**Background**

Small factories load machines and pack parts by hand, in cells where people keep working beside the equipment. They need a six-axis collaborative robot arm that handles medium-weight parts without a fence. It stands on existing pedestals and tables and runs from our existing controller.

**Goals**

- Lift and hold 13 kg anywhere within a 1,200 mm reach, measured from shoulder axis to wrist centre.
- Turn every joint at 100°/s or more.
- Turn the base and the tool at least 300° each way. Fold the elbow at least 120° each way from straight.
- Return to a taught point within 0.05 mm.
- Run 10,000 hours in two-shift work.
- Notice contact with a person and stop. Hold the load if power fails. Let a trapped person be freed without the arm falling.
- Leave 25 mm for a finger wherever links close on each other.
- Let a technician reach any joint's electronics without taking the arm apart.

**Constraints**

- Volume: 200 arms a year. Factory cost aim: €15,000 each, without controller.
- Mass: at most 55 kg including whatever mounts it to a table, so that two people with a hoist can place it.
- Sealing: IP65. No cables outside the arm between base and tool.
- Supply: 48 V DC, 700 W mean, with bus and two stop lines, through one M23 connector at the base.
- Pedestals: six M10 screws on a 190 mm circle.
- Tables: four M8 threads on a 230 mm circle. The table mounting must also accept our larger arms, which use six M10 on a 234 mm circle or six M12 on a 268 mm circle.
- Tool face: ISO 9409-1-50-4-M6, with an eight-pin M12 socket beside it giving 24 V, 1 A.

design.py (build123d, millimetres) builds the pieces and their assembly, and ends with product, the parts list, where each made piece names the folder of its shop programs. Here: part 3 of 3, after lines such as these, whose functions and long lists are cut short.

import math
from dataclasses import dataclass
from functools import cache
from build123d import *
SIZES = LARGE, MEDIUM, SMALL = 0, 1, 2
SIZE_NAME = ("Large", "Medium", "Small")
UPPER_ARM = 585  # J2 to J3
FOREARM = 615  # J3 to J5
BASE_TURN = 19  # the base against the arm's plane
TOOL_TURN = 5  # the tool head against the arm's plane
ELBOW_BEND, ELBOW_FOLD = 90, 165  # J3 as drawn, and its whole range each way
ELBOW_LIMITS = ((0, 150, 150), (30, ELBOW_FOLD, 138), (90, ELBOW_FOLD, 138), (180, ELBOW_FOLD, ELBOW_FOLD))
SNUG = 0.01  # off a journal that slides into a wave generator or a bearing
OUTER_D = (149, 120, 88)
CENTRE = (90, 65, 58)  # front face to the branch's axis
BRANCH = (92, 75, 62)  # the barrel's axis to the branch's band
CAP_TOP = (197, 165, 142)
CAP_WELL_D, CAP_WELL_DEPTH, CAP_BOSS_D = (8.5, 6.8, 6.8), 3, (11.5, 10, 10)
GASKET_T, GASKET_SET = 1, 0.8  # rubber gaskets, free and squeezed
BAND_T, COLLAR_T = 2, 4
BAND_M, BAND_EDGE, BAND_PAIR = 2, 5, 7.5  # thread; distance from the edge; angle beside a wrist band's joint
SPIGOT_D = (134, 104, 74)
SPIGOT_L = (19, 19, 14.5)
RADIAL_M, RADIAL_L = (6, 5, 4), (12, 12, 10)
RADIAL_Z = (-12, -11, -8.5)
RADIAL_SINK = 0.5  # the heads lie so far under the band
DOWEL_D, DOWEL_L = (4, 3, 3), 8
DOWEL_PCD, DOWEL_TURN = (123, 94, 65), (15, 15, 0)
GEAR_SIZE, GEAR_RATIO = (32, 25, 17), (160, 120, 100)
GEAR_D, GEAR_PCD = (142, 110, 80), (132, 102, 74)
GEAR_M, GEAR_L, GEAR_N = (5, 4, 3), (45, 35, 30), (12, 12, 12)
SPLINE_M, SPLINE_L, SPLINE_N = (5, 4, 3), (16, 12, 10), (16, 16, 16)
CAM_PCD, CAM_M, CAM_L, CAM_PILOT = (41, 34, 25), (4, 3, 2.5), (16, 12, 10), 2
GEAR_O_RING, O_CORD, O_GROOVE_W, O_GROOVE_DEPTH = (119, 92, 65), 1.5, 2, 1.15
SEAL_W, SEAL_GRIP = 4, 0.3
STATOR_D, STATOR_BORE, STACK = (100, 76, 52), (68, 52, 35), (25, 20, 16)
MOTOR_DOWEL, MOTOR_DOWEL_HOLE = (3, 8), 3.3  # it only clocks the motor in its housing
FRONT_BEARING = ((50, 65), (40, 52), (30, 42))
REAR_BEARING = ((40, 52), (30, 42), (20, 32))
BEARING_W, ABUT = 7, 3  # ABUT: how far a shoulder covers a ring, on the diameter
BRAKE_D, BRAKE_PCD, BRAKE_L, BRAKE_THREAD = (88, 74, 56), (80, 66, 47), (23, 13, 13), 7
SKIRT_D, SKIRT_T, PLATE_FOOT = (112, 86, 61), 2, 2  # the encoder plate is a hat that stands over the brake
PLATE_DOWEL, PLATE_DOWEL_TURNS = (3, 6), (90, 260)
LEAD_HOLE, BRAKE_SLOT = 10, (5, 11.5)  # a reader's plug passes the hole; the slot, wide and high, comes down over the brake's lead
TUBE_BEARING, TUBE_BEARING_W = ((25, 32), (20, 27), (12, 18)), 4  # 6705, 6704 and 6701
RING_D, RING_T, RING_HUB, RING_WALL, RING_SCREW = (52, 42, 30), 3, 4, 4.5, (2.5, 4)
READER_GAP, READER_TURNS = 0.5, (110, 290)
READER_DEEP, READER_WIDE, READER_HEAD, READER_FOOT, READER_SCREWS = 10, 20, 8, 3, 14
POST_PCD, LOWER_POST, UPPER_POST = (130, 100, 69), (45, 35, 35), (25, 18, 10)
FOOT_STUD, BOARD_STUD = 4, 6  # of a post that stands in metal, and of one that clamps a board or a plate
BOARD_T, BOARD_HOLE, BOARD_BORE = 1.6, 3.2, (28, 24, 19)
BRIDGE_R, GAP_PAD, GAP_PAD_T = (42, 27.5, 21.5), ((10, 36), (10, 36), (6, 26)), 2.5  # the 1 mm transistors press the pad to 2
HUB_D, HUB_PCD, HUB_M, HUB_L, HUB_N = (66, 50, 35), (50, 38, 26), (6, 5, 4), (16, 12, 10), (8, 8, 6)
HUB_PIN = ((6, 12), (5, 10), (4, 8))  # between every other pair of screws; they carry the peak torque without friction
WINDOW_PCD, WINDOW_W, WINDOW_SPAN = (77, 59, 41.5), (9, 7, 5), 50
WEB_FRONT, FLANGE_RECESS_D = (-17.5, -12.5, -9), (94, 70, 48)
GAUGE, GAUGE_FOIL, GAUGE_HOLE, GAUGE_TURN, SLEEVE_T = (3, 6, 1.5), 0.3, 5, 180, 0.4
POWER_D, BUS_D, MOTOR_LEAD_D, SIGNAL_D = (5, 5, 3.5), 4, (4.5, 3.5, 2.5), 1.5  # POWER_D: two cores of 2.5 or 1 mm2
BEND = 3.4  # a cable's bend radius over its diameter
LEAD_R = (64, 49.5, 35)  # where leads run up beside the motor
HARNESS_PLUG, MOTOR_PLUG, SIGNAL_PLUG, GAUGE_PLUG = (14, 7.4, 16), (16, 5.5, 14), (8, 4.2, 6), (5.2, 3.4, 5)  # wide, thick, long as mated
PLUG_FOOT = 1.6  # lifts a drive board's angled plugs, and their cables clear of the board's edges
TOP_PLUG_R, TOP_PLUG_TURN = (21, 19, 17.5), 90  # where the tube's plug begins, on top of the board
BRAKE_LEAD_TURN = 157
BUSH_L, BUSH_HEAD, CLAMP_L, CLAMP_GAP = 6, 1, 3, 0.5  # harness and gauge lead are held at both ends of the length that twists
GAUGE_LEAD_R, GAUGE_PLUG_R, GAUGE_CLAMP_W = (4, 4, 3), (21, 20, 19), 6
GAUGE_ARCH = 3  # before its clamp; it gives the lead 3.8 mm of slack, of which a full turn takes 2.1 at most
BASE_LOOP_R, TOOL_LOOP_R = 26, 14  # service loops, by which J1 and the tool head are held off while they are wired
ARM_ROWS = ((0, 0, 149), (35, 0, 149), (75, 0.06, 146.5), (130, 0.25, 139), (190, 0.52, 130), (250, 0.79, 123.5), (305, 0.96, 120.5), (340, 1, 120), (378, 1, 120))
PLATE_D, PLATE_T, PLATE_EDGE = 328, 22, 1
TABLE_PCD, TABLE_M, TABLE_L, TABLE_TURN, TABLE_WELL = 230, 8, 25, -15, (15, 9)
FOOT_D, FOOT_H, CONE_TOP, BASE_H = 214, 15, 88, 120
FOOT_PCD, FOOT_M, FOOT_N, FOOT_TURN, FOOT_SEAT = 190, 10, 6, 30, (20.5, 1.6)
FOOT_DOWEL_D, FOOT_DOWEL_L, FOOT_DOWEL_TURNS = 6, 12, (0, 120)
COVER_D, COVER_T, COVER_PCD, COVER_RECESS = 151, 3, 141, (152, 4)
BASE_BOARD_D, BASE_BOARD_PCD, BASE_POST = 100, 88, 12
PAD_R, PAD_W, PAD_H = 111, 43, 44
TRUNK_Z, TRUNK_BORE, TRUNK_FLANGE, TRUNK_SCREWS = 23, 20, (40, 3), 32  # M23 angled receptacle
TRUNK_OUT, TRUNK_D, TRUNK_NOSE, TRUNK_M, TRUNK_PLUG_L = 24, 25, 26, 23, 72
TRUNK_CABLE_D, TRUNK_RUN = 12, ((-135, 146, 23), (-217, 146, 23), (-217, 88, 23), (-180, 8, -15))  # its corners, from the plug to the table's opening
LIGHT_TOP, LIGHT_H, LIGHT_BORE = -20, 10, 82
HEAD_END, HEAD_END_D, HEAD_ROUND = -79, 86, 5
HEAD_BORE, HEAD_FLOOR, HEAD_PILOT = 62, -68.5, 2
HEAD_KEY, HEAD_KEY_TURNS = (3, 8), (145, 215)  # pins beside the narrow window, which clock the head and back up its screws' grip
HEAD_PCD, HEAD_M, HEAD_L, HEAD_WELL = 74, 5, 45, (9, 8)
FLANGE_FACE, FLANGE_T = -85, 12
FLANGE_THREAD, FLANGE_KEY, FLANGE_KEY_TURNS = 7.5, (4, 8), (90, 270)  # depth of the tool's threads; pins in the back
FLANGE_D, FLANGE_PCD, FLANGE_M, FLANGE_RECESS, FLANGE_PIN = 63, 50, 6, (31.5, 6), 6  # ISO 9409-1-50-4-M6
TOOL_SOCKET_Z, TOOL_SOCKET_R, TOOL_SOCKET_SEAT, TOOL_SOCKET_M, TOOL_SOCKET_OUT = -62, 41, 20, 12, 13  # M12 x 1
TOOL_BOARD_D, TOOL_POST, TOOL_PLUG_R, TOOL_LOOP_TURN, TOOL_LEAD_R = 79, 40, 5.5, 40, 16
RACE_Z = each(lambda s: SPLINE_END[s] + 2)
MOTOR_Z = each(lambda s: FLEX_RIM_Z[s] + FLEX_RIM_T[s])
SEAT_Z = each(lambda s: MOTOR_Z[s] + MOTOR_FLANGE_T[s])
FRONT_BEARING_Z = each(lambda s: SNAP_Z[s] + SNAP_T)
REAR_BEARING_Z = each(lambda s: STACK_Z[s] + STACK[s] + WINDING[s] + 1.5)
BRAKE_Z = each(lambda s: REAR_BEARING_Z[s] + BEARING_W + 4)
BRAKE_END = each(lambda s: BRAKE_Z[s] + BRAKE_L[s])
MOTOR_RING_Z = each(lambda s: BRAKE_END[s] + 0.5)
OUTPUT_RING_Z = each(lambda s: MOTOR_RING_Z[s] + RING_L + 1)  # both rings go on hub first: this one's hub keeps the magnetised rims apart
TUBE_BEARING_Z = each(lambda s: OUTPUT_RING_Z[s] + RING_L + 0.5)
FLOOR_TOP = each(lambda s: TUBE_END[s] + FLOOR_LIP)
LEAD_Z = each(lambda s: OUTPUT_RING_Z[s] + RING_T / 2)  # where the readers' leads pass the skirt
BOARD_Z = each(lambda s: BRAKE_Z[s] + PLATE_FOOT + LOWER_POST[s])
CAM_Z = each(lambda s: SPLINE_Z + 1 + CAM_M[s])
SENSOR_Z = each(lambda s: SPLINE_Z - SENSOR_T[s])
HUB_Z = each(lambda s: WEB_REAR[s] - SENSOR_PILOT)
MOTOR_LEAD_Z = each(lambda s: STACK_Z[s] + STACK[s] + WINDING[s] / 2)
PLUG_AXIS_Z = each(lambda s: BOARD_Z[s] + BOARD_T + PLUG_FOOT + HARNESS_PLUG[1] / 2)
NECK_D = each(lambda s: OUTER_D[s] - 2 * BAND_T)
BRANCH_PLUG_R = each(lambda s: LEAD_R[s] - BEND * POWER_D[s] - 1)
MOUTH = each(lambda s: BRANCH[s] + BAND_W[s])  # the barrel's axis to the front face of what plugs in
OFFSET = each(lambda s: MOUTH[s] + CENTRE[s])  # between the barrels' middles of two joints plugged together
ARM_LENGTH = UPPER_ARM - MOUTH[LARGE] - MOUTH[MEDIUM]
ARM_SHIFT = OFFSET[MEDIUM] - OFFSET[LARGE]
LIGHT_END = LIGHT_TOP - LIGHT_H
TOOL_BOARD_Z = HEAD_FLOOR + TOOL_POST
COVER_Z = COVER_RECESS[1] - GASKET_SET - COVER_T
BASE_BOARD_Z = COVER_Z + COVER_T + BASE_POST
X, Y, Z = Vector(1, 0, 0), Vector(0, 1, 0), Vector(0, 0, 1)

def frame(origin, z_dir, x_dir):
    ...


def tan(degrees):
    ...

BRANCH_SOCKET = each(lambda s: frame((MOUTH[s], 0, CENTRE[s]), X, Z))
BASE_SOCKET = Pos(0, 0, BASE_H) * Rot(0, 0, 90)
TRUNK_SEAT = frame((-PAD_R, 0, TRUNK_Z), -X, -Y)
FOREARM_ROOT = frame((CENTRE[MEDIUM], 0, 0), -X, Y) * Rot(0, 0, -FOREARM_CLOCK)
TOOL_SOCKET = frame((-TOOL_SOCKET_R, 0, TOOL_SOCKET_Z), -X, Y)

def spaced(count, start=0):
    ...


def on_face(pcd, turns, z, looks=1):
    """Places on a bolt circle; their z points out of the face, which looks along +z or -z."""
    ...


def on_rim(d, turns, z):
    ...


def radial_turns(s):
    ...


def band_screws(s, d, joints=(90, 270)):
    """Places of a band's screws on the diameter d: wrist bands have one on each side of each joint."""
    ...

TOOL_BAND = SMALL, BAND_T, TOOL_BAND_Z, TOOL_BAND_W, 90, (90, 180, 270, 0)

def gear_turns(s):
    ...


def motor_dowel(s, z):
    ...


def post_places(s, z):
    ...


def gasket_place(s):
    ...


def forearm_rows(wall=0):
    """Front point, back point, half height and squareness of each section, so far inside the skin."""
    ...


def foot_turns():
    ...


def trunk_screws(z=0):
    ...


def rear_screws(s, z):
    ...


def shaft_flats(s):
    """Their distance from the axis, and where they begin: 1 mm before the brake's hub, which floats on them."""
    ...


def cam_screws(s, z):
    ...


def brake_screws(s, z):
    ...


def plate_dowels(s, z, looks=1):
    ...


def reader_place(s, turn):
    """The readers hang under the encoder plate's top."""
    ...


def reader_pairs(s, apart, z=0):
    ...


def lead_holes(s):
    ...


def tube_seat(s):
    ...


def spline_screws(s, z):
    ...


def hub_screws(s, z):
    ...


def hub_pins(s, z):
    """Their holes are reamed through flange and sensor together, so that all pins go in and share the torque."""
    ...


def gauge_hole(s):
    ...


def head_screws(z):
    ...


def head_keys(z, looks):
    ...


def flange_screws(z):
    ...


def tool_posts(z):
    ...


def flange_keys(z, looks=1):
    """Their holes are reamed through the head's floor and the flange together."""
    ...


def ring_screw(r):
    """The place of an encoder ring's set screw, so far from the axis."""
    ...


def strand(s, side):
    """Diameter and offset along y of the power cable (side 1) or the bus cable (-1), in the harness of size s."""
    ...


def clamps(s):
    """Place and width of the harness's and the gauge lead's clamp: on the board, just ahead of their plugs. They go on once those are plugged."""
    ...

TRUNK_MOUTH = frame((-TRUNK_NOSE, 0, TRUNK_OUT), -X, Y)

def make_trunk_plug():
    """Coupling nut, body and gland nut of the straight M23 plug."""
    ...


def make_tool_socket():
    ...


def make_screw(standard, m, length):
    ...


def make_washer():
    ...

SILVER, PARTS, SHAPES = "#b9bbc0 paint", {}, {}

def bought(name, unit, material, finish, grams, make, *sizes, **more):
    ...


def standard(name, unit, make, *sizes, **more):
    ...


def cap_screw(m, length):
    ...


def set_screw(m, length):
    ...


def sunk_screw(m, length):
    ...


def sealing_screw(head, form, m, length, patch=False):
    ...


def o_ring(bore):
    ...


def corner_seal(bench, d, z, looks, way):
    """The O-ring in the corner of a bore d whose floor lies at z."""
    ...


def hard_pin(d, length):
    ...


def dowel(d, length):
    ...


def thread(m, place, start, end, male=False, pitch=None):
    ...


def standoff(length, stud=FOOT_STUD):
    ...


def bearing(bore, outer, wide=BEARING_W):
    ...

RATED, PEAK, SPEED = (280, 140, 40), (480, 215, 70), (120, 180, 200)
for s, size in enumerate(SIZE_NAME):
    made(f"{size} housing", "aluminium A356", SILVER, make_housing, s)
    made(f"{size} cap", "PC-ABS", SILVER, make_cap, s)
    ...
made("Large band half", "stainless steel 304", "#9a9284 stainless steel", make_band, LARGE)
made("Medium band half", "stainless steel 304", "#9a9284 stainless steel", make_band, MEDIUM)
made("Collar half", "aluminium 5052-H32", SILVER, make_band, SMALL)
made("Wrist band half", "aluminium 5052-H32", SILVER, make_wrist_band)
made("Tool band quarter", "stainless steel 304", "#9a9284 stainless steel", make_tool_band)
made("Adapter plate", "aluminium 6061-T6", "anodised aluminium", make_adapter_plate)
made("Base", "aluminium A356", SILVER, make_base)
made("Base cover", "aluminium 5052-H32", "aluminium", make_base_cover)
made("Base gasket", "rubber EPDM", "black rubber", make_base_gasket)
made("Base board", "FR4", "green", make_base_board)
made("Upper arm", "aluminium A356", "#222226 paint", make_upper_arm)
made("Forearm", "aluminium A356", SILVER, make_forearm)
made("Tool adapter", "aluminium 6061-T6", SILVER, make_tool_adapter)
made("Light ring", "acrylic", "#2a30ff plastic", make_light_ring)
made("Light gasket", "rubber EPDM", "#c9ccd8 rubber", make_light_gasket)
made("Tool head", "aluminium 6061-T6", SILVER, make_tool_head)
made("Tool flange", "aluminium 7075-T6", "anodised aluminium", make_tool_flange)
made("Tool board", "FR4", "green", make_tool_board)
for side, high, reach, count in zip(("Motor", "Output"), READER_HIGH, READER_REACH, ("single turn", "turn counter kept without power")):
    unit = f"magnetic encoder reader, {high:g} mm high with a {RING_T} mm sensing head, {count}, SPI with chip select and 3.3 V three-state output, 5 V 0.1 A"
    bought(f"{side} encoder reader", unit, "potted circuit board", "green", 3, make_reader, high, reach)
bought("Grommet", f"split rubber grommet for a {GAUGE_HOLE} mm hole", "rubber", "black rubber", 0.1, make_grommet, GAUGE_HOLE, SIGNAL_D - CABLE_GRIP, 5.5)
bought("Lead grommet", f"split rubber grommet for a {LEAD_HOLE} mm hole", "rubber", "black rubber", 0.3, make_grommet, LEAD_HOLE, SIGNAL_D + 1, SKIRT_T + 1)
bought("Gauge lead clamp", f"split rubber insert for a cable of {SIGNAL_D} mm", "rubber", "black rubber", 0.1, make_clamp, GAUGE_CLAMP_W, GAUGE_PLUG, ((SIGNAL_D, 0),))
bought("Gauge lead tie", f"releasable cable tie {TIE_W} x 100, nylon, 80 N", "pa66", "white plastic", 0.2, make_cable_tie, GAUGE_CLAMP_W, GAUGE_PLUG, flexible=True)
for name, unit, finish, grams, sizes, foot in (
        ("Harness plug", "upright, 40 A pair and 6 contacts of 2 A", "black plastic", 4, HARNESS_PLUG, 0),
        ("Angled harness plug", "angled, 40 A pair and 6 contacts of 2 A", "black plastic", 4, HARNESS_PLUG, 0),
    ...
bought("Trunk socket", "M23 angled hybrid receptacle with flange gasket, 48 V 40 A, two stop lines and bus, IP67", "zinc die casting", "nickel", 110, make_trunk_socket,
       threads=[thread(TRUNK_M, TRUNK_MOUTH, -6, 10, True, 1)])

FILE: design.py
bought("Trunk plug", "M23 straight hybrid plug, 48 V 40 A, two stop lines and bus, IP67", "brass, nickel plated", "nickel", 130, make_trunk_plug, threads=[thread(TRUNK_M, Pos(), -4, 10, False, 1)])
bought("Tool socket", "circular connector M12 A, 8 pins, panel, front mount, 30 V, 2 A, IP67", "brass, nickel plated", "nickel", 16, make_tool_socket,
       threads=[thread(TOOL_SOCKET_M, Pos(), 0, -9, True, 1)])
standard("Foot screw", f"ISO4762 M{FOOT_M}x35", make_screw, "ISO4762", FOOT_M, 35, finish="zinc steel")
standard("Table screw", f"ISO4762 M{TABLE_M}x{TABLE_L}", make_screw, "ISO4762", TABLE_M, TABLE_L, finish="blackened steel")
standard("Foot washer", f"ISO7089 M{FOOT_M}", make_washer, finish="zinc steel")

# ---------------------------------------------------------------- where everything goes, in the order of assembly

# Screws go in with thread locker, and the sensor goes on its circular spline with liquid gasket; plain socket screws are of class 12.9.
# The caps' screws are the exception: liquid locker cracks PC-ABS, so they come with a nylon locking patch and go in dry.
# Each section of the harness comes with its plugs on. It is threaded through its joint's open sleeve, and only then is the split bush clipped round it and pressed in.
# Its other end is drawn by a cord through the neighbour's branch and up the plates' notches while the two are brought together.
# The base's section is plugged before the cover closes, and hangs out of the mouth; the tool head is plugged before it goes on. Both have a service loop for that.
# The sections in the upper arm and the forearm lie 100 mm slack, so that their plugs can be drawn up past the boards
PLACES, BODIES, JOINS, ORDER = {}, {"base": []}, [], []
JOINTS, COUPLES, DRIVES, CABLES = [], [], [], []


def pointing(place, way=Z):
    return Plane(place).from_local_coords(way) - place.position


def add_copy(name, body, place):
    PLACES.setdefault(name, []).append(place)
    BODIES.setdefault(body, []).append(copy := f"{name}-{len(PLACES[name])}")
    return copy


class Bench:
    """A list of assembly steps, with the frame and the body that its pieces have unless they name others."""

    def __init__(self, name, place, body, steps=None):
        self.name, self.place, self.body, self.steps = name, place, body, [] if steps is None else steps

    def at(self, place, body):
        return Bench(self.name, place, body, self.steps)

    def step(self, copies, way, travel):
        self.steps.append({"put": copies, **({"from": [round(v, 6) for v in way], "travel": travel} if self.steps else {})})
        return copies

    def put(self, name, way=Z, travel=60, places=(Location(),), join=None):
        copies = self.step([add_copy(name, self.body, self.place * p) for p in places], pointing(self.place, way), travel)
        JOINS.extend([copy, *join] for copy in copies if join)
        return copies[0]

    def put_unit(self, parts, way, travel, place=Location()):
        """Parts of one bought unit, as (name, body); None stands for the bench's body."""
        return self.step([add_copy(name, body or self.body, self.place * place) for name, body in parts], pointing(self.place, way), travel)

    def drive(self, name, places, travel=60):
        """Screws go in along their own axes; those that point the same way share a step."""
        ways = {}
        for p in places:
            ways.setdefault(tuple(round(v, 4) for v in pointing(p)), []).append(p)
        for same in ways.values():
            self.put(name, pointing(same[0]), travel, same)

    def take(self, group, way, travel):
        """Fits a group that was built aside."""
        self.steps.append({"group": group.name, "steps": group.steps})
        self.steps.append({"put": ["@" + group.name], "from": [round(v, 6) for v in pointing(self.place, way)], "travel": travel})


def bent(body, place, corners, d):
    """A cable's points along corners that are rounded to its bend radius."""
    corners, radius = [Vector(c) for c in corners], BEND * d
    ways = [(b - a).normalized() for a, b in zip(corners, corners[1:])]
    points = [(corners[0], ways[0])]
    for corner, before, after in zip(corners[1:], ways, ways[1:]):
        reach = radius * tan(before.get_angle(after) / 2)
        points += [(corner - before * reach, before), (corner + after * reach, after)]
    points.append((corners[-1], ways[-1]))
    kept = [p for k, p in enumerate(points) if k == 0 or (p[0] - points[k - 1][0]).length > 0.5]
    return [[body, list((place * Pos(p)).position), list(pointing(place, way))] for p, way in kept]


def backward(points):
    return [[body, at, [-v for v in way]] for body, at, way in reversed(points)]


def cable(d, finish, *runs):
    CABLES.append({"d": d, "finish": finish, "through": [point for run in runs for point in run]})


def under_board(s, turn):
    return Rot(0, 0, turn) * frame((LEAD_R[s], 0, BOARD_Z[s]), -Z, X)


def on_board(s, turn, r):
    return Rot(0, 0, turn) * Pos(r, 0, BOARD_Z[s] + BOARD_T)


def board_plugs(s):
    """Each socket of a drive board: its piece and its place. The small housing's rim leaves the underside open all round, the others' only away from the branch."""
    branch = ("Harness plug", under_board(s, 0)) if s == SMALL else ("Angled joint plug", on_board(s, 180, -BRANCH_PLUG_R[s]))
    return {
        "branch": branch, "tube": ("Angled wrist plug" if s == SMALL else "Angled joint plug", on_board(s, TOP_PLUG_TURN, TOP_PLUG_R[s])),
        "motor": ("Motor plug", under_board(s, 180)), "brake": ("Signal plug", under_board(s, BRAKE_LEAD_TURN)),
        "motor encoder": ("Signal plug", under_board(s, READER_TURNS[0])), "output encoder": ("Signal plug", under_board(s, READER_TURNS[1])),
        "torque sensor": ("Angled signal plug", on_board(s, TOP_PLUG_TURN + 180, GAUGE_PLUG_R[s]))}


@dataclass
class Module:
    """One joint: its size, its housing's frame and body, and its output's frame and body."""

    name: str
    s: int
    place: Location
    body: str
    out_place: Location
    out_body: str
    bush_turn: float = 0
    board: str = ""
    sleeve: str = ""

    @property
    def bush_place(self):
        return self.out_place * Pos(0, 0, WEB_FRONT[self.s]) * Rot(0, 0, self.bush_turn)

    def to_branch(self, side, harness):
        """From the branch's plug, down beside the motor and out through the branch."""
        s, (d, y), top = self.s, strand(harness, side), PLUG_AXIS_Z[self.s]
        start = [(LEAD_R[s], BOARD_Z[s] - HARNESS_PLUG[2])] if s == SMALL else [(BRANCH_PLUG_R[s], top), (LEAD_R[s], top)]
        return bent(self.body, self.place, [(x, -y, z) for x, z in (*start, (LEAD_R[s], CENTRE[s]), (BRANCH[s], CENTRE[s]))], d)

    def through_tube(self, side):
        """Through the bush and the cable tube, and over to the clamp and the plug on top of the board."""
        s, (d, y) = self.s, strand(self.s, side)
        top, x = PLUG_AXIS_Z[s], min(TOP_PLUG_R[s] - CLAMP_GAP - CLAMP_L - BEND * d, 0)
        bush = bent(self.out_body, self.bush_place, [(0, y, 0), (0, y, BUSH_L)], d)
        return self.twisted(bush, bent(self.body, self.place * Rot(0, 0, TOP_PLUG_TURN), [(x, y, top - BEND * d - 8), (x, y, top), (TOP_PLUG_R[s], y, top)], d))

    def twisted(self, front, rear):
        """Joins a cable's two held ends. Between them it winds round the axis with its neighbours."""
        a, b = (Plane(self.place).to_local_coords(Vector(point[1])) for point in (front[-1], rear[0]))
        out = [Vector(p.X, p.Y) for p in (a, b)]
        middle = (out[0].normalized() + out[1].normalized()).normalized() * (out[0].length + out[1].length) / 2 + Z * (a.Z + b.Z) / 2
        return front + along(self.body, self.place, [a, middle, b]) + rear


def facing_front(z):
    """The place of a lip seal that begins at z, with its open side toward the output."""
    return frame((0, 0, z + SEAL_W), -Z, X)


def build_motor(joint):
    """The front bearing goes into the housing first; a sleeve backs its inner ring while the shaft is pressed in from behind."""
    s, size, rotor_body = joint.s, SIZE_NAME[joint.s], joint.name + " rotor"
    motor, rotor = Bench(joint.name + " motor", joint.place, joint.body), Bench(rotor_body, joint.place, rotor_body)
    housing = motor.put(f"{size} motor housing")
    motor.put(dowel(*MOTOR_DOWEL), Z, 20, motor_dowel(s, SEAT_Z[s] + MOTOR_DOWEL[1] / 2), (housing, "press"))
    front = motor.put_unit(zip(bearing(*FRONT_BEARING[s]), (None, rotor_body)), -Z, 30, Pos(0, 0, FRONT_BEARING_Z[s]))
    motor.put(f"{size} housing snap ring", -Z, 20, join=(housing, "snap"))
    shaft = rotor.put(f"{size} motor shaft")
    magnets = rotor.put(f"{size} rotor", Z, 90, join=(shaft, "glue"))
    rear = rotor.put_unit(zip(bearing(*REAR_BEARING[s]), (joint.body, None)), Z, 50, Pos(0, 0, REAR_BEARING_Z[s]))
    motor.take(rotor, Z, 110)
    motor.at(joint.place, rotor_body).put(f"{size} shaft snap ring", -Z, 50, join=(shaft, "snap"))
    stator, _ = motor.put_unit([(f"{size} stator", None), (f"{size} winding", None)], Z, 90)
    motor.put(f"{size} shaft seal", -Z, 40, [facing_front(MOTOR_Z[s])], (housing, "press"))
    motor.put(o_ring(GEAR_O_RING[s]), -Z, 40, [Pos(0, 0, MOTOR_Z[s] + O_GROOVE_DEPTH - O_CORD / 2)])
    JOINS.extend([[stator, housing, "glue"], [front[0], housing, "glue"], [front[1], shaft, "press"], [rear[1], shaft, "press"]])
    return motor, [stator, magnets]


def build_gear(joint, bench):
    s, size, rotor_body = joint.s, SIZE_NAME[joint.s], joint.name + " rotor"
    parts = [("output bearing outer ring", None), ("flexspline", None), ("wave generator", rotor_body), ("output bearing inner ring", joint.out_body), ("circular spline", joint.out_body)]
    copies = [add_copy(f"{size} {name}", body or joint.body, joint.out_place if body == joint.out_body else joint.place) for name, body in parts]
    bench.step(copies, pointing(joint.place, -Z), 70)
    bench.drive(cap_screw(GEAR_M[s], GEAR_L[s]), on_face(GEAR_PCD[s], gear_turns(s), RACE_Z[s], -1), 90)
    rotor = bench.at(joint.place, rotor_body)
    rotor.put(f"{size} tube seal", -Z, 20, [facing_front(CAM_Z[s])], (copies[2], "press"))  # keeps the grease from the encoders and the brake
    rotor.drive(cap_screw(CAM_M[s], CAM_L[s]), cam_screws(s, CAM_Z[s]))
    return [copies[2], copies[4]]


def build_output(joint, bench):
    s, size = joint.s, SIZE_NAME[joint.s]
    out, group = bench.at(joint.out_place, joint.out_body), Bench(joint.name + " sensor", joint.out_place, joint.out_body)
    sensor = group.put(f"{size} torque sensor")
    tube = group.put(f"{size} cable tube", Z, 30, join=(sensor, "press"))  # degreased and with retaining compound: it carries the output's angle, and must not creep as the hub tilts
    group.put(f"{size} gauge ring", -Z, 20, [Pos(0, 0, SENSOR_Z[s])], (sensor, "glue"))
    group.put(hard_pin(*HUB_PIN[s]), -Z, 20, hub_pins(s, HUB_Z[s] + HUB_PIN[s][1] / 2), (sensor, "press"))
    out.take(group, -Z, 170)
    out.drive(cap_screw(SPLINE_M[s], SPLINE_L[s]), spline_screws(s, SENSOR_Z[s]))
    flange = out.put(f"{size} output flange", -Z, 30)
    out.drive(cap_screw(HUB_M[s], HUB_L[s]), hub_screws(s, WEB_FRONT[s]))
    joint.sleeve = out.put(f"{size} cable sleeve", -Z, 180, join=(tube, "glue"))
    out.put("Grommet", -Z, 15, gauge_hole(s), (flange, "press"))
    clock(out, s, flange)


def fit_encoder_plate(joint):
    s, size = joint.s, SIZE_NAME[joint.s]
    group = Bench(joint.name + " encoder plate", joint.place, joint.body)
    plate = group.put(f"{size} encoder plate")
    outer, _ = group.put_unit(zip(bearing(*TUBE_BEARING[s], TUBE_BEARING_W), (None, joint.out_body)), -Z, 50, Pos(0, 0, TUBE_BEARING_Z[s]))
    JOINS.append([outer, plate, "glue"])
    for name, turn in zip(("Motor encoder reader", "Output encoder reader"), READER_TURNS):
        group.put(name, -Z, 50, [reader_place(s, turn)])
    group.drive(cap_screw(2.5, 6), reader_pairs(s, READER_SCREWS, READER_FOOT))
    for place in lead_holes(s):  # once the readers' plugs are through
        group.put("Lead grommet", pointing(place), 10, [place], (plate, "press"))
    group.put(f"{size} gap pad", Z, 10, [Pos(-BRIDGE_R[s], 0, FLOOR_TOP[s])], (plate, "glue"))
    return group

def build_rear(joint, bench):
    """Nothing here is bonded to the shaft or the tube: with the two set screws undone, the joint comes apart from both ends."""
    s, size, rotor_body = joint.s, SIZE_NAME[joint.s], joint.name + " rotor"
    bench.put(f"{size} wave spring", Z, 90, [Pos(0, 0, REAR_BEARING_Z[s] + BEARING_W)])
    plate = bench.put(f"{size} rear plate", Z, 90)
    bench.drive(sunk_screw(3, 10), rear_screws(s, BRAKE_Z[s] - 0.1), 90)
    bench.put(dowel(*PLATE_DOWEL), Z, 90, plate_dowels(s, BRAKE_Z[s] + PLATE_FOOT - PLATE_DOWEL[1]), (plate, "press"))
    bench.put_unit([(f"{size} brake coil", None), (f"{size} brake armature", None), (f"{size} brake disc", rotor_body)], Z, 80)
    bench.drive(cap_screw(3, BRAKE_L[s] + BRAKE_THREAD), brake_screws(s, BRAKE_END[s]), 80)
    for side, holder, place, seat in (
            ("motor", bench.at(joint.place, rotor_body), Pos(0, 0, MOTOR_RING_Z[s]), shaft_flats(s)[0]),
            ("output", bench.at(joint.out_place, joint.out_body), Pos(0, 0, OUTPUT_RING_Z[s]), (tube_seat(s) - SNUG) / 2)):
        holder.put(f"{size} {side} encoder ring", Z, 50, [place])
        holder.drive(set_screw(*RING_SCREW), [place * ring_screw(seat + RING_SCREW[1])], 70)
    bench.take(fit_encoder_plate(joint), Z, 70)
    bench.drive(standoff(LOWER_POST[s], BOARD_STUD), post_places(s, BRAKE_Z[s] + PLATE_FOOT), 80)
    board, joint.board = fit_board(joint.name, f"{size} drive board", joint.place, joint.body, BOARD_Z[s], board_plugs(s).values())
    board.put(f"{size} edge guard", Z, 20, [Pos(0, 0, BOARD_Z[s] + BOARD_T)], (joint.board, "snap"))
    bench.take(board, Z, 60)
    bench.drive(standoff(UPPER_POST[s], BOARD_STUD), post_places(s, BOARD_Z[s] + BOARD_T))


def close_cap(joint, line):
    s, size, bench = joint.s, SIZE_NAME[joint.s], line.at(joint.place, joint.body)
    for name, (place, _) in clamps(s).items():
        clamp = bench.put(f"{name} clamp", Z, 40, [place])
        tie = add_copy(f"{name} tie", joint.body, joint.place * place)
        bench.steps.append({"put": [tie], "in_place": "tied"})
        JOINS.extend([[tie, clamp, "tie"], [tie, joint.board, "tie"]])
    bench.put(f"{size} cap", Z, 100)
    bench.drive(sealing_screw("button", "ISO7380", 3, 8, patch=True), post_places(s, CAP_TOP[s] - CAP_WELL_DEPTH), 20)


def fit_board(name, piece, place, body, z, plugs):
    """Gives the group, and the board's copy."""
    group = Bench(name + " board", place, body)
    board = group.put(piece, places=[Pos(0, 0, z)])
    for plug, at in plugs:
        group.put(plug, pointing(at), 20, [at], (board, "solder"))
    return group, board


def wire_module(joint):
    s, body, place = joint.s, joint.body, joint.place
    winding, reader = (STATOR_D[s] / 2 - 2, MOTOR_LEAD_Z[s]), (RING_D[s] / 2 + READER_GAP + READER_DEEP, LEAD_Z[s])
    brake = BRAKE_D[s] / 2, BRAKE_Z[s] + BRAKE_SLOT[1] - BRAKE_SLOT[0] / 2
    leads = (
        (180, winding, MOTOR_PLUG, MOTOR_LEAD_D[s], "orange plastic"),  # five cores: the three phases and the thermistor's pair
        (BRAKE_LEAD_TURN, brake, SIGNAL_PLUG, SIGNAL_D, "red plastic"),
        *((turn, reader, SIGNAL_PLUG, SIGNAL_D, "grey plastic") for turn in READER_TURNS))
    for turn, start, plug, d, finish in leads:
        corners = [start, (LEAD_R[s], start[1]), (LEAD_R[s], BOARD_Z[s] - plug[2])]
        cable(d, finish, bent(body, place * Rot(0, 0, turn), [(r, 0, z) for r, z in corners], d))
    r, x, front = WINDOW_PCD[s] / 2, GAUGE_LEAD_R[s], WEB_FRONT[s] - HUB_M[s] - 3
    hole, top = (X * x).rotate(Axis.Z, joint.bush_turn), BOARD_Z[s] + BOARD_T + PLUG_FOOT + GAUGE_PLUG[1] / 2
    crest = x + BEND * SIGNAL_D * (1 + tan(22.5))
    to_bush = [(r, 0, SENSOR_Z[s] - GAUGE[2]), (r, 0, front), hole + Z * front, hole + Z * (WEB_FRONT[s] + BUSH_L)]
    arch = [(x, 0, top - 20), (x, 0, top + GAUGE_ARCH), (crest, 0, top + GAUGE_ARCH), (crest + GAUGE_ARCH, 0, top), (GAUGE_PLUG_R[s], 0, top)]
    ends = bent(joint.out_body, joint.out_place * Rot(0, 0, GAUGE_TURN), to_bush, SIGNAL_D), bent(body, place * Rot(0, 0, TOP_PLUG_TURN + 180), arch, SIGNAL_D)
    cable(SIGNAL_D, "white plastic", joint.twisted(*ends))


def elbow_range(backward_fold=ELBOW_FOLD, forward_fold=ELBOW_FOLD):
    return [-backward_fold - ELBOW_BEND, forward_fold - ELBOW_BEND]


def elbow_interlock():
    """J3 runs from end to end only with the crank rolled away and the wrist straight. The controller stops J3 or J4, whichever would pass the limits."""
    mirrored = [(-roll, forward, back) for roll, back, forward in reversed(ELBOW_LIMITS[1:])]
    rows = [{"J4": roll, "range": elbow_range(*folds)} for roll, *folds in (*mirrored, *ELBOW_LIMITS)]
    return {"after": {"J4": rows[-1]["J4"], "J5": -90}, "controller_limits": rows}


def build_module(joint, sweep, **interlock):
    """Builds a joint aside, and lists its hinge, its rotor and its drive."""
    s, size = joint.s, SIZE_NAME[joint.s]
    bench = Bench(joint.name + " module", joint.place, joint.body)
    housing = bench.put(f"{size} housing")
    bench.put(f"{size} cap gasket", Z, 100, [gasket_place(s)], (housing, "glue"))
    motor, motor_parts = build_motor(joint)
    bench.take(motor, -Z, 160)
    mesh = build_gear(joint, bench)
    bench.put(f"{size} output seal", -Z, 10, [facing_front(0)], (housing, "press"))  # keeps water and dust out; the gear's bearing has its own seal
    build_output(joint, bench)
    build_rear(joint, bench)
    wire_module(joint)
    bench.at(joint.bush_place, joint.out_body).put(f"{size} cable bush", -Z, 20, join=(joint.sleeve, "press"))  # last, once the harness is threaded
    carried = joint.name in ("J1", "J2")  # these two housings ride on their own outputs
    on, moves = (joint.out_body, joint.body) if carried else (joint.body, joint.out_body)
    line = {"type": "hinge", "at": list(joint.place.position), "axis": list(pointing(joint.place))}
    JOINTS.append({"name": joint.name, "on": on, "moves": moves, "range": sweep, **interlock, **line})
    JOINTS.append({"name": joint.name + " rotor", "on": joint.body, "moves": joint.name + " rotor", **line})
    COUPLES.append({"follows": joint.name + " rotor", "drive": joint.name, "ratio": (GEAR_RATIO[s] + 1) * (-1 if carried else 1), "between": mesh, "unit": True})
    DRIVES.append({"joint": joint.name, "by": motor_parts, "rated": RATED[s], "peak": PEAK[s], "speed": SPEED[s], "brake": True})
    return bench


def clock(bench, s, holder):
    bench.put(dowel(DOWEL_D[s], DOWEL_L), -Z, 20, on_face(DOWEL_PCD[s], [DOWEL_TURN[s]], DOWEL_L / 2 - SPIGOT_L[s], -1), (holder, "press"))


def close_socket(bench, s, band, thick, joints=(90, 270)):
    """Drives the radial screws of a spigot in its socket, and covers them with the band."""
    bench.drive(sunk_screw(RADIAL_M[s], RADIAL_L[s]), on_rim(NECK_D[s] - 2 * RADIAL_SINK, radial_turns(s), RADIAL_Z[s]), 25)
    for turn in spaced(len(joints)):
        middle = math.radians(turn + joints[0] - 180 / len(joints))
        bench.put(band, Vector(math.cos(middle), math.sin(middle)), OUTER_D[s] / 3, [Rot(0, 0, turn)])
    bench.drive(sunk_screw(BAND_M, thick + 4), band_screws(s, NECK_D[s] + 2 * thick - 0.2, joints), 12)


BANDS = (("Large band half", BAND_T), ("Medium band half", BAND_T), ("Collar half", COLLAR_T))
PLATE_TOP = TABLE_L + TABLE_WELL[1]  # the table screws' tips are the lowest point, 12 mm inside the table
BASE_AT = Pos(0, 0, PLATE_TOP) * Rot(0, 0, BASE_TURN)
SHOULDER_Z = PLATE_TOP + BASE_H + CENTRE[LARGE]
ELBOW_Z = SHOULDER_Z + UPPER_ARM
ARM_AT, FOREARM_AT = Pos(0, OFFSET[LARGE], SHOULDER_Z + MOUTH[LARGE]), Pos(0, 0, ELBOW_Z)
J1_AT = frame((0, 0, PLATE_TOP + BASE_H), Z, Y)
J2_AT = frame((0, MOUTH[LARGE], SHOULDER_Z), Y, Z)
J3_AT = frame((0, MOUTH[MEDIUM], ELBOW_Z), Y, -Z)
J4_AT = frame((CENTRE[MEDIUM], 0, ELBOW_Z), -X, Y)
J5_AT = frame((FOREARM, MOUTH[SMALL], ELBOW_Z), Y, -X)
J6_AT = frame((FOREARM, 0, ELBOW_Z - CENTRE[SMALL]), Z, Y)
TOOL_AT = Pos(J6_AT.position) * Rot(0, 0, TOOL_TURN)
J1 = Module("J1", LARGE, J1_AT, "shoulder", BASE_AT * BASE_SOCKET, "base")
J2 = Module("J2", LARGE, J2_AT, "upper arm", J1_AT * BRANCH_SOCKET[LARGE], "shoulder")
J3 = Module("J3", MEDIUM, J3_AT, "upper arm", J4_AT * BRANCH_SOCKET[MEDIUM], "elbow")
J4 = Module("J4", MEDIUM, J4_AT, "elbow", FOREARM_AT * FOREARM_ROOT, "forearm")
J5 = Module("J5", SMALL, J5_AT, "forearm", J6_AT * BRANCH_SOCKET[SMALL], "wrist")
J6 = Module("J6", SMALL, J6_AT, "wrist", TOOL_AT, "tool", TOOL_LOOP_TURN)

BASE_PLUGS = {"trunk": ("Angled harness plug", Pos(-BASE_BOARD_D / 2 + 2, 0, BASE_BOARD_Z + BOARD_T)), "arm": ("Harness plug", Pos(0, 0, BASE_BOARD_Z + BOARD_T) * Rot(0, 0, 180))}
TOOL_PLUGS = {"arm": ("Angled harness plug", Rot(0, 0, TOOL_LOOP_TURN - 90) * Pos(TOOL_PLUG_R, 0, TOOL_BOARD_Z + BOARD_T)), "socket": ("Signal plug", frame((-TOOL_LEAD_R, 0, TOOL_BOARD_Z), -Z, X))}


def build_base(line):
    line.put("Adapter plate", places=[Pos(0, 0, -PLATE_T)])
    line.drive("Table screw", on_face(TABLE_PCD, spaced(4, TABLE_TURN), -TABLE_WELL[1]), 40)
    line.put(dowel(FOOT_DOWEL_D, FOOT_DOWEL_L), Z, 20, on_face(FOOT_PCD, FOOT_DOWEL_TURNS, -FOOT_DOWEL_L / 2), ("Adapter plate-1", "press"))
    base, cover = Bench("base", BASE_AT, "base"), Bench("base cover", BASE_AT, "base")
    base.put("Base")
    base.put("Trunk socket", -X, 20, [TRUNK_SEAT])
    base.drive(cap_screw(3, 8), trunk_screws(TRUNK_FLANGE[1]), 50)
    cover.put("Base cover", places=[Pos(0, 0, COVER_Z)])
    cover.put(standoff(BASE_POST, 0), Z, 20, on_face(BASE_BOARD_PCD, spaced(4, 45), COVER_Z + COVER_T))
    cover.drive(sealing_screw("countersunk", "ISO10642", 3, 8), on_face(BASE_BOARD_PCD, spaced(4, 45), COVER_Z, -1), 20)
    cover.take(fit_board("base", "Base board", BASE_AT, "base", BASE_BOARD_Z, BASE_PLUGS.values())[0], Z, 20)
    cover.drive(cap_screw(3, 6), on_face(BASE_BOARD_PCD, spaced(4, 45), BASE_BOARD_Z + BOARD_T), 30)
    cover.put("Base gasket", Z, 50, [Pos(0, 0, COVER_Z + COVER_T)])
    base.take(cover, -Z, 50)
    base.drive(sunk_screw(3, 8), on_face(COVER_PCD, spaced(6), COVER_Z, -1), 20)
    line.take(base, Z, 20)
    line.put("Foot washer", Z, 120, on_face(FOOT_PCD, foot_turns(), FOOT_H))
    line.drive("Foot screw", on_face(FOOT_PCD, foot_turns(), FOOT_H + 2), 140)
    line.drive("Trunk plug", [TRUNK_SEAT * TRUNK_MOUTH], 25)


def build_tool_head():
    head = Bench("tool head", TOOL_AT, "tool")
    back = FLANGE_FACE + FLANGE_T
    head.put("Tool head")
    head.put(hard_pin(*FLANGE_KEY), -Z, 20, flange_keys(back - FLANGE_KEY[1] / 2), ("Tool head-1", "press"))
    head.put(hard_pin(*HEAD_KEY), Z, 20, head_keys(LIGHT_END - HEAD_PILOT - HEAD_KEY[1] / 2, 1), ("Tool head-1", "press"))
    corner_seal(head, FLANGE_D, back, -1, -Z)
    head.put("Tool flange", -Z, 15)
    head.drive(cap_screw(4, 10), flange_screws(HEAD_FLOOR))
    head.put("Tool socket", -X, 20, [TOOL_SOCKET])
    head.drive(standoff(TOOL_POST), tool_posts(HEAD_FLOOR))
    head.take(fit_board("tool", "Tool board", TOOL_AT, "tool", TOOL_BOARD_Z, TOOL_PLUGS.values())[0], Z, 20)
    head.drive(standard("Button screw M3x6", "ISO7380 M3x6", make_screw, "ISO7380", 3, 6), tool_posts(TOOL_BOARD_Z + BOARD_T), 20)  # low enough for the service loop to pass over
    head.put("Light gasket", Z, 20, [Pos(0, 0, LIGHT_END + (GASKET_SET - GASKET_T) / 2)])
    head.put("Light ring", Z, 20)
    head.put("Light gasket", Z, 20, [Pos(0, 0, LIGHT_TOP - (GASKET_SET + GASKET_T) / 2)])
    head.put("Tool adapter", Z, 20)
    head.drive(sealing_screw("socket", "ISO4762", HEAD_M, HEAD_L), head_screws(HEAD_END + HEAD_WELL[1]), 70)
    return head


def build_link(name, place, body, spigots):
    link = Bench(name.lower(), place, body)
    casting = link.put(name)
    for s, end in spigots:
        clock(link.at(end, body), s, casting)
    return link


def plug_in(line, group, s, socket, body, way, band=None):
    """Pushes a group along the socket's axis into its place, and closes the socket."""
    bench = line.at(socket, body)
    corner_seal(bench, SPIGOT_D[s], -SPIGOT_L[s], 1, way)
    bench.take(group, way, 30)
    close_socket(bench, s, *(band or BANDS[s]))


def build_arm():
    line = Bench("arm", BASE_AT, "base", ORDER)
    build_base(line)
    foot, head, tip = J2_AT * BRANCH_SOCKET[LARGE], J3_AT * BRANCH_SOCKET[MEDIUM], J5_AT * BRANCH_SOCKET[SMALL]
    plug_in(line, build_module(J1, [-360, 360]), LARGE, J1.out_place, "base", Z)
    plug_in(line, build_module(J2, [-175, 175]), LARGE, J2.out_place, "shoulder", Z)
    plug_in(line, build_link("Upper arm", ARM_AT, "upper arm", [(LARGE, foot), (MEDIUM, head)]), LARGE, foot, "upper arm", Z)
    plug_in(line, build_module(J3, elbow_range(), **elbow_interlock()), MEDIUM, head, "upper arm", -Z)
    plug_in(line, build_module(J4, [-360, 360]), MEDIUM, J3.out_place, "elbow", -Z)
    plug_in(line, build_link("Forearm", FOREARM_AT, "forearm", [(SMALL, tip)]), MEDIUM, J4.out_place, "forearm", -Z)
    plug_in(line, build_module(J5, [-360, 360]), SMALL, tip, "forearm", -Z)
    plug_in(line, build_module(J6, [-360, 360]), SMALL, J5.out_place, "wrist", -Z, ("Wrist band half", BAND_T))
    plug_in(line, build_tool_head(), SMALL, TOOL_AT, "tool", -Z, ("Tool band quarter", BAND_T, TOOL_BAND[-1]))
    for joint in (J1, J2, J3, J4, J5, J6):  # the caps go on last, once the harness is plugged
        close_cap(joint, line)


def along(body, place, points):
    """A cable's points through a link, each heading from the one before to the one after."""
    return [[body, list((place * Pos(b)).position), list(pointing(place, (c - a).normalized()))] for a, b, c in zip(points, points[1:], points[2:])]


def service_loop(body, place, radius, off, rise=0):
    """Three quarters of a turn to the left, which leave the origin level along x and come back to it level along -y; off: of the cable, to the left."""
    points, r = [], radius - off
    for k in range(7):
        way = X.rotate(Axis.Z, 45 * k)
        at = Vector(radius, radius, rise * min(max(k - 0.5, 0), 5) / 5) - Z.cross(way) * r
        climb = Z * rise / (1.25 * math.pi * r) * (0 < k < 6)
        points.append([body, list((place * Pos(at)).position), list(pointing(place, (way + climb).normalized()))])
    return points


def wire_arm():
    """Seven sections of power and bus cable, from the base board to the tool board, the two short leads at the ends, and the start of the trunk."""
    for side, finish in ((1, "black rubber"), (-1, "green plastic")):
        (heavy, off), (light, light_off) = strand(LARGE, side), strand(SMALL, side)
        plug = BASE_PLUGS["trunk"][1].position + Z * HARNESS_PLUG[1] / 2
        cable(heavy, finish, [["base", list((BASE_AT * Pos(x, off, z)).position), list(pointing(BASE_AT, X))] for x, z in ((4 - PAD_R, TRUNK_Z), (-80, TRUNK_Z), (plug.X, plug.Z))])
        socket, bend = BASE_AT * BASE_PLUGS["arm"][1] * Pos(0, 0, HARNESS_PLUG[2]), BEND * POWER_D[LARGE]
        rise = J1.bush_place.position.Z - BUSH_HEAD - socket.position.Z - 2 * bend
        cable(heavy, finish, bent("base", socket, [(0, off, 0), (0, off, bend), (bend + 1, off, bend)], heavy), service_loop("base", socket * Pos(0, 0, bend), BASE_LOOP_R, off, rise),
              bent("base", socket * Pos(off, 0, bend + rise), [(0, bend + 1, 0), (0, 0, 0), (0, 0, bend)], heavy), J1.through_tube(side))
        for before, after, d in ((J1, J2, heavy), (J4, J3, heavy), (J6, J5, light)):
            cable(d, finish, before.to_branch(side, after.s), after.through_tube(side))
        spine = [Vector(0, share * ARM_SHIFT, z) - X.rotate(Axis.Z, 180 * z / ARM_LENGTH) * off for z, share, _ in ARM_ROWS]
        cable(heavy, finish, J2.to_branch(side, LARGE), along("upper arm", ARM_AT, spine), backward(J3.to_branch(side, LARGE)))
        spine = [(front + back) / 2 - Z * off for front, back, _, _ in forearm_rows()[::3]]
        cable(heavy, finish, backward(J4.through_tube(side)), along("forearm", FOREARM_AT, spine), backward(J5.to_branch(side, MEDIUM)))
        level = TOOL_AT * Pos(0, 0, TOOL_BOARD_Z + BOARD_T + HARNESS_PLUG[1] / 2) * Rot(0, 0, TOOL_LOOP_TURN)
        cable(light, finish, backward(J6.through_tube(side)), bent("tool", level, [(0, light_off, BEND * light), (0, light_off, 0), (TOOL_LOOP_R, light_off, 0)], light)[:-1],
              service_loop("tool", level, TOOL_LOOP_R, light_off), bent("tool", level, [(light_off, 0, 0), (light_off, -TOOL_PLUG_R - 0.5, 0)], light))
    cable(TRUNK_CABLE_D, "black rubber", bent("base", BASE_AT, [(TRUNK_SEAT * TRUNK_MOUTH * Pos(0, 0, TRUNK_PLUG_L - 6)).position, *TRUNK_RUN], TRUNK_CABLE_D))
    cable(3, "grey plastic", bent("tool", TOOL_AT, [(9 - TOOL_SOCKET_R, 0, TOOL_SOCKET_Z), (-TOOL_LEAD_R, 0, TOOL_SOCKET_Z), (-TOOL_LEAD_R, 0, TOOL_BOARD_Z - SIGNAL_PLUG[2])], 3))


def copies(name):
    make, sizes = SHAPES[name]
    return [place * make(*sizes) for place in PLACES[name]]


if __name__ == "__main__":
    build_arm()
    wire_arm()
    assembly = Compound(children=[
        *copies("Large housing"),  # Large housing
        *copies("Large cap"),  # Large cap
        *copies("Large cap gasket"),  # Large cap gasket
        *copies("Large motor housing"),  # Large motor housing
        *copies("Large motor shaft"),  # Large motor shaft
        *copies("Large rear plate"),  # Large rear plate
        *copies("Large encoder plate"),  # Large encoder plate
        *copies("Large torque sensor"),  # Large torque sensor
        *copies("Large output flange"),  # Large output flange
        *copies("Large cable tube"),  # Large cable tube
        *copies("Large drive board"),  # Large drive board
        *copies("Large output bearing outer ring"),  # Large output bearing outer ring
        *copies("Large output bearing inner ring"),  # Large output bearing inner ring
        *copies("Large flexspline"),  # Large flexspline
        *copies("Large circular spline"),  # Large circular spline
        *copies("Large wave generator"),  # Large wave generator
        *copies("Large stator"),  # Large stator
        *copies("Large winding"),  # Large winding
        *copies("Large rotor"),  # Large rotor
        *copies("Large brake coil"),  # Large brake coil
        *copies("Large brake armature"),  # Large brake armature
        *copies("Large brake disc"),  # Large brake disc
        *copies("Large motor encoder ring"),  # Large motor encoder ring
        *copies("Large output encoder ring"),  # Large output encoder ring
        *copies("Large output seal"),  # Large output seal
        *copies("Large shaft seal"),  # Large shaft seal
        *copies("Large tube seal"),  # Large tube seal
        *copies("Large wave spring"),  # Large wave spring
        *copies("Large shaft snap ring"),  # Large shaft snap ring
        *copies("Large housing snap ring"),  # Large housing snap ring
        *copies("Large edge guard"),  # Large edge guard
        *copies("Large cable sleeve"),  # Large cable sleeve
        *copies("Large gap pad"),  # Large gap pad
        *copies("Large gauge ring"),  # Large gauge ring
        *copies("Large cable bush"),  # Large cable bush
        *copies("Large cable clamp"),  # Large cable clamp
        *copies("Large cable tie"),  # Large cable tie
        *copies("Medium housing"),  # Medium housing
        *copies("Medium cap"),  # Medium cap
        *copies("Medium cap gasket"),  # Medium cap gasket
        *copies("Medium motor housing"),  # Medium motor housing
        *copies("Medium motor shaft"),  # Medium motor shaft
        *copies("Medium rear plate"),  # Medium rear plate
        *copies("Medium encoder plate"),  # Medium encoder plate
        *copies("Medium torque sensor"),  # Medium torque sensor
        *copies("Medium output flange"),  # Medium output flange
        *copies("Medium cable tube"),  # Medium cable tube
        *copies("Medium drive board"),  # Medium drive board
        *copies("Medium output bearing outer ring"),  # Medium output bearing outer ring
        *copies("Medium output bearing inner ring"),  # Medium output bearing inner ring
        *copies("Medium flexspline"),  # Medium flexspline
        *copies("Medium circular spline"),  # Medium circular spline
        *copies("Medium wave generator"),  # Medium wave generator
        *copies("Medium stator"),  # Medium stator
        *copies("Medium winding"),  # Medium winding
        *copies("Medium rotor"),  # Medium rotor
        *copies("Medium brake coil"),  # Medium brake coil
        *copies("Medium brake armature"),  # Medium brake armature
        *copies("Medium brake disc"),  # Medium brake disc
        *copies("Medium motor encoder ring"),  # Medium motor encoder ring
        *copies("Medium output encoder ring"),  # Medium output encoder ring
        *copies("Medium output seal"),  # Medium output seal
        *copies("Medium shaft seal"),  # Medium shaft seal
        *copies("Medium tube seal"),  # Medium tube seal
        *copies("Medium wave spring"),  # Medium wave spring
        *copies("Medium shaft snap ring"),  # Medium shaft snap ring
        *copies("Medium housing snap ring"),  # Medium housing snap ring
        *copies("Medium edge guard"),  # Medium edge guard
        *copies("Medium cable sleeve"),  # Medium cable sleeve
        *copies("Medium gap pad"),  # Medium gap pad
        *copies("Medium gauge ring"),  # Medium gauge ring
        *copies("Medium cable bush"),  # Medium cable bush
        *copies("Medium cable clamp"),  # Medium cable clamp
        *copies("Medium cable tie"),  # Medium cable tie
        *copies("Small housing"),  # Small housing
        *copies("Small cap"),  # Small cap
        *copies("Small cap gasket"),  # Small cap gasket
        *copies("Small motor housing"),  # Small motor housing
        *copies("Small motor shaft"),  # Small motor shaft
        *copies("Small rear plate"),  # Small rear plate
        *copies("Small encoder plate"),  # Small encoder plate
        *copies("Small torque sensor"),  # Small torque sensor
        *copies("Small output flange"),  # Small output flange

        *copies("Small cable tube"),  # Small cable tube
        *copies("Small drive board"),  # Small drive board
        *copies("Small output bearing outer ring"),  # Small output bearing outer ring
        *copies("Small output bearing inner ring"),  # Small output bearing inner ring
        *copies("Small flexspline"),  # Small flexspline
        *copies("Small circular spline"),  # Small circular spline
        *copies("Small wave generator"),  # Small wave generator
        *copies("Small stator"),  # Small stator
        *copies("Small winding"),  # Small winding
        *copies("Small rotor"),  # Small rotor
        *copies("Small brake coil"),  # Small brake coil
        *copies("Small brake armature"),  # Small brake armature
        *copies("Small brake disc"),  # Small brake disc
        *copies("Small motor encoder ring"),  # Small motor encoder ring
        *copies("Small output encoder ring"),  # Small output encoder ring
        *copies("Small output seal"),  # Small output seal
        *copies("Small shaft seal"),  # Small shaft seal
        *copies("Small tube seal"),  # Small tube seal
        *copies("Small wave spring"),  # Small wave spring
        *copies("Small shaft snap ring"),  # Small shaft snap ring
        *copies("Small housing snap ring"),  # Small housing snap ring
        *copies("Small edge guard"),  # Small edge guard
        *copies("Small cable sleeve"),  # Small cable sleeve
        *copies("Small gap pad"),  # Small gap pad
        *copies("Small gauge ring"),  # Small gauge ring
        *copies("Small cable bush"),  # Small cable bush
        *copies("Small cable clamp"),  # Small cable clamp
        *copies("Small cable tie"),  # Small cable tie
        *copies("Large band half"),  # Large band half
        *copies("Medium band half"),  # Medium band half
        *copies("Collar half"),  # Collar half
        *copies("Wrist band half"),  # Wrist band half
        *copies("Tool band quarter"),  # Tool band quarter
        *copies("Adapter plate"),  # Adapter plate
        *copies("Base"),  # Base
        *copies("Base cover"),  # Base cover
        *copies("Base gasket"),  # Base gasket
        *copies("Base board"),  # Base board
        *copies("Upper arm"),  # Upper arm
        *copies("Forearm"),  # Forearm
        *copies("Tool adapter"),  # Tool adapter
        *copies("Light ring"),  # Light ring
        *copies("Light gasket"),  # Light gasket
        *copies("Tool head"),  # Tool head
        *copies("Tool flange"),  # Tool flange
        *copies("Tool board"),  # Tool board
        *copies("Motor encoder reader"),  # Motor encoder reader
        *copies("Output encoder reader"),  # Output encoder reader
        *copies("Grommet"),  # Grommet
        *copies("Lead grommet"),  # Lead grommet
        *copies("Gauge lead clamp"),  # Gauge lead clamp
        *copies("Gauge lead tie"),  # Gauge lead tie
        *copies("Harness plug"),  # Harness plug
        *copies("Angled harness plug"),  # Angled harness plug
        *copies("Angled joint plug"),  # Angled joint plug
        *copies("Angled wrist plug"),  # Angled wrist plug
        *copies("Motor plug"),  # Motor plug
        *copies("Signal plug"),  # Signal plug
        *copies("Angled signal plug"),  # Angled signal plug
        *copies("Trunk socket"),  # Trunk socket
        *copies("Trunk plug"),  # Trunk plug
        *copies("Tool socket"),  # Tool socket
        *copies("Foot screw"),  # Foot screw
        *copies("Table screw"),  # Table screw
        *copies("Foot washer"),  # Foot washer
        *copies("Dowel 6x12"),  # Dowel 6x12
        *copies("Socket screw M3x8"),  # Socket screw M3x8
        *copies("Tapped spacer M3x12"),  # Tapped spacer M3x12
        *copies("Sealing countersunk screw M3x8"),  # Sealing countersunk screw M3x8
        *copies("Socket screw M3x6"),  # Socket screw M3x6
        *copies("Countersunk screw M3x8"),  # Countersunk screw M3x8
        *copies("Dowel 3x8"),  # Dowel 3x8
        *copies("Bearing 50x65 outer ring"),  # Bearing 50x65 outer ring
        *copies("Bearing 50x65 inner ring"),  # Bearing 50x65 inner ring
        *copies("Bearing 40x52 outer ring"),  # Bearing 40x52 outer ring
        *copies("Bearing 40x52 inner ring"),  # Bearing 40x52 inner ring
        *copies("O-ring 119x1.5"),  # O-ring 119x1.5
        *copies("Socket screw M5x45"),  # Socket screw M5x45
        *copies("Socket screw M4x16"),  # Socket screw M4x16
        *copies("Hardened pin 6x12"),  # Hardened pin 6x12
        *copies("Socket screw M5x16"),  # Socket screw M5x16
        *copies("Socket screw M6x16"),  # Socket screw M6x16
        *copies("Dowel 4x8"),  # Dowel 4x8
        *copies("Countersunk screw M3x10"),  # Countersunk screw M3x10
        *copies("Dowel 3x6"),  # Dowel 3x6
        *copies("Socket screw M3x30"),  # Socket screw M3x30
        *copies("Set screw M2.5x4"),  # Set screw M2.5x4
        *copies("Bearing 25x32 outer ring"),  # Bearing 25x32 outer ring
        *copies("Bearing 25x32 inner ring"),  # Bearing 25x32 inner ring
        *copies("Socket screw M2.5x6"),  # Socket screw M2.5x6
        *copies("Standoff M3x45"),  # Standoff M3x45
        *copies("Standoff M3x25"),  # Standoff M3x25
        *copies("Standoff M3x18"),  # Standoff M3x18
        *copies("O-ring 131x1.5"),  # O-ring 131x1.5
        *copies("Countersunk screw M6x12"),  # Countersunk screw M6x12
        *copies("Countersunk screw M2x6"),  # Countersunk screw M2x6
        *copies("Bearing 30x42 outer ring"),  # Bearing 30x42 outer ring
        *copies("Bearing 30x42 inner ring"),  # Bearing 30x42 inner ring
        *copies("O-ring 92x1.5"),  # O-ring 92x1.5
        *copies("Socket screw M4x35"),  # Socket screw M4x35
        *copies("Socket screw M3x12"),  # Socket screw M3x12
        *copies("Hardened pin 5x10"),  # Hardened pin 5x10
        *copies("Socket screw M4x12"),  # Socket screw M4x12
        *copies("Socket screw M5x12"),  # Socket screw M5x12
        *copies("Socket screw M3x20"),  # Socket screw M3x20
        *copies("Bearing 20x27 outer ring"),  # Bearing 20x27 outer ring
        *copies("Bearing 20x27 inner ring"),  # Bearing 20x27 inner ring
        *copies("Standoff M3x35"),  # Standoff M3x35
        *copies("O-ring 101x1.5"),  # O-ring 101x1.5
        *copies("Countersunk screw M5x12"),  # Countersunk screw M5x12
        *copies("Bearing 20x32 outer ring"),  # Bearing 20x32 outer ring
        *copies("Bearing 20x32 inner ring"),  # Bearing 20x32 inner ring
        *copies("O-ring 65x1.5"),  # O-ring 65x1.5
        *copies("Socket screw M2.5x10"),  # Socket screw M2.5x10
        *copies("Hardened pin 4x8"),  # Hardened pin 4x8
        *copies("Socket screw M3x10"),  # Socket screw M3x10
        *copies("Socket screw M4x10"),  # Socket screw M4x10
        *copies("Bearing 12x18 outer ring"),  # Bearing 12x18 outer ring
        *copies("Bearing 12x18 inner ring"),  # Bearing 12x18 inner ring
        *copies("Standoff M3x10"),  # Standoff M3x10
        *copies("O-ring 71x1.5"),  # O-ring 71x1.5
        *copies("Countersunk screw M4x10"),  # Countersunk screw M4x10
        *copies("Countersunk screw M2x8"),  # Countersunk screw M2x8
        *copies("Hardened pin 3x8"),  # Hardened pin 3x8
        *copies("O-ring 60x1.5"),  # O-ring 60x1.5
        *copies("Standoff M3x40"),  # Standoff M3x40
        *copies("Button screw M3x6"),  # Button screw M3x6
        *copies("Sealing socket screw M5x45"),  # Sealing socket screw M5x45
        *copies("Sealing button screw M3x8"),  # Sealing button screw M3x8
    ])

    product = {
        "name": "Six-axis collaborative robot arm, 13 kg, 1,200 mm",
        "yearly": 200,
        "pieces": PARTS,
        "bodies": BODIES,
        "joins": JOINS,
        "joints": JOINTS,
        "couples": COUPLES,
        "drives": DRIVES,
        "tools": [{"on": "Tool flange-1", "at": [FOREARM, 0, ELBOW_Z - CENTRE[SMALL] + FLANGE_FACE], "payload_kg": 13}],
        # 48 V, 15 A mean and 40 A peak: from the controller, which holds the slow 25 A fuse and the braking resistor, by the trunk plug and the black cable (2.5 mm2) as far as J5.
        # Each wrist board has a 10 A fuse at its inlet, behind which the black cable is of 1 mm2; the tool board has one of 2 A.
        # No mains enters the arm: 48 V is a protective low voltage, and the links have no earth wires of their own.
        # Bus: the green cable, from board to board, into port 0 of each. It also carries the stop lines A and B, 48 V 1.3 A and 0.1 A, each from one of the controller's safety relays.
        # Line A is the only source of the brake coils and of the upper gates' 12 V; line B that of the gate drivers' 12 V, which also holds the second brake switch on.
        # So either line alone takes the torque off and drops the brakes. No motor or processor can feed them. The 48 V stays on at a stop, for the braking resistor and the encoders.
        # Each drive board has two processors that check each other: the drive's, with the motor encoder and gauge bridge A, and a monitor, with the output encoder and bridge B.
        # Either can stop the joint alone, and each reads one line, the other's 12 V and the brake's low end, by which every switch is tried at each start.
        # To free a person: with the pendant's release button held, the lower transistors short the windings and only then the brake opens, the upper gates being dead.
        # The joint can then be eased away by hand but can't fall: fully loaded it sinks at under 10 degrees a second, and faster than that either processor drops the brake.
        # No brake opens without the drivers' 12 V. The controller's battery feeds the release if the mains fails.
        # On each drive board: 12 V 15 mA from each line; from the 48 V, 5 V 0.6 A for the encoders and gauges, and from that 3.3 V 0.4 A for the logic and 3.3 V 20 mA for the monitor.
        # Motor: bridge of six 100 V transistors, orange lead, 20, 12 or 4 A lasting and 36, 24 or 9 A at the crest of the peak, on 10, 6 or 2 polymer capacitors; shunts with Kelvin taps.
        # Its thermistor: analogue input, by a pair in the same lead and plug. Brake: two low-side switches in series, red lead. Encoder readers: an SPI each, grey leads.
        # Torque sensor: two analogue inputs behind dividers, white lead of four cores through the cable tube.
        # On the tool board: 24 V 1 A from a current-limited converter for the tool socket alone, by the grey lead; 5 V and 3.3 V for the logic; the light ring's lamps, 22 mA from the 48 V.
        "cables": CABLES,
        "order": ORDER,
        "show": [
            {"move": {"J1": -30, "J2": 35, "J3": 15, "J5": -50}, "seconds": 1.3},
            {"move": {"J6": 90}, "seconds": 0.6},
            {"move": {"J1": 60, "J2": -10, "J3": -25, "J4": 90, "J5": -40}, "seconds": 1.5},
            {"move": {"J1": 150, "J2": 40, "J3": 0, "J4": 0, "J5": -40, "J6": -270}, "seconds": 1.9},
            {"move": {"J1": 0, "J2": 0, "J5": 0, "J6": 0}, "seconds": 1.6},
        ],
        "stands": False,
        "mounted": ["Adapter plate-1", *(f"Table screw-{k}" for k in (1, 2, 3, 4))],
        # These are screwed together for reaming their pin holes. They are match-marked, and are fitted and replaced as pairs.
        "tolerances": {"together": [*([f"{size} output flange", f"{size} torque sensor"] for size in SIZE_NAME), ["Tool head", "Tool flange"]]},
        "spec": {"grams": 46500, "loads": [{"on": "Tool flange-1", "newtons": 128, "way": [0, 0, -1]}], "volts": 48, "watts": 700, "ip": 65, "mates": [["Tool flange-1", f"PCD {FLANGE_PCD}"], ["Base-1", f"PCD {FOOT_PCD}"], ["Tool socket-1", f"M{TOOL_SOCKET_M}x1"]]},
    }
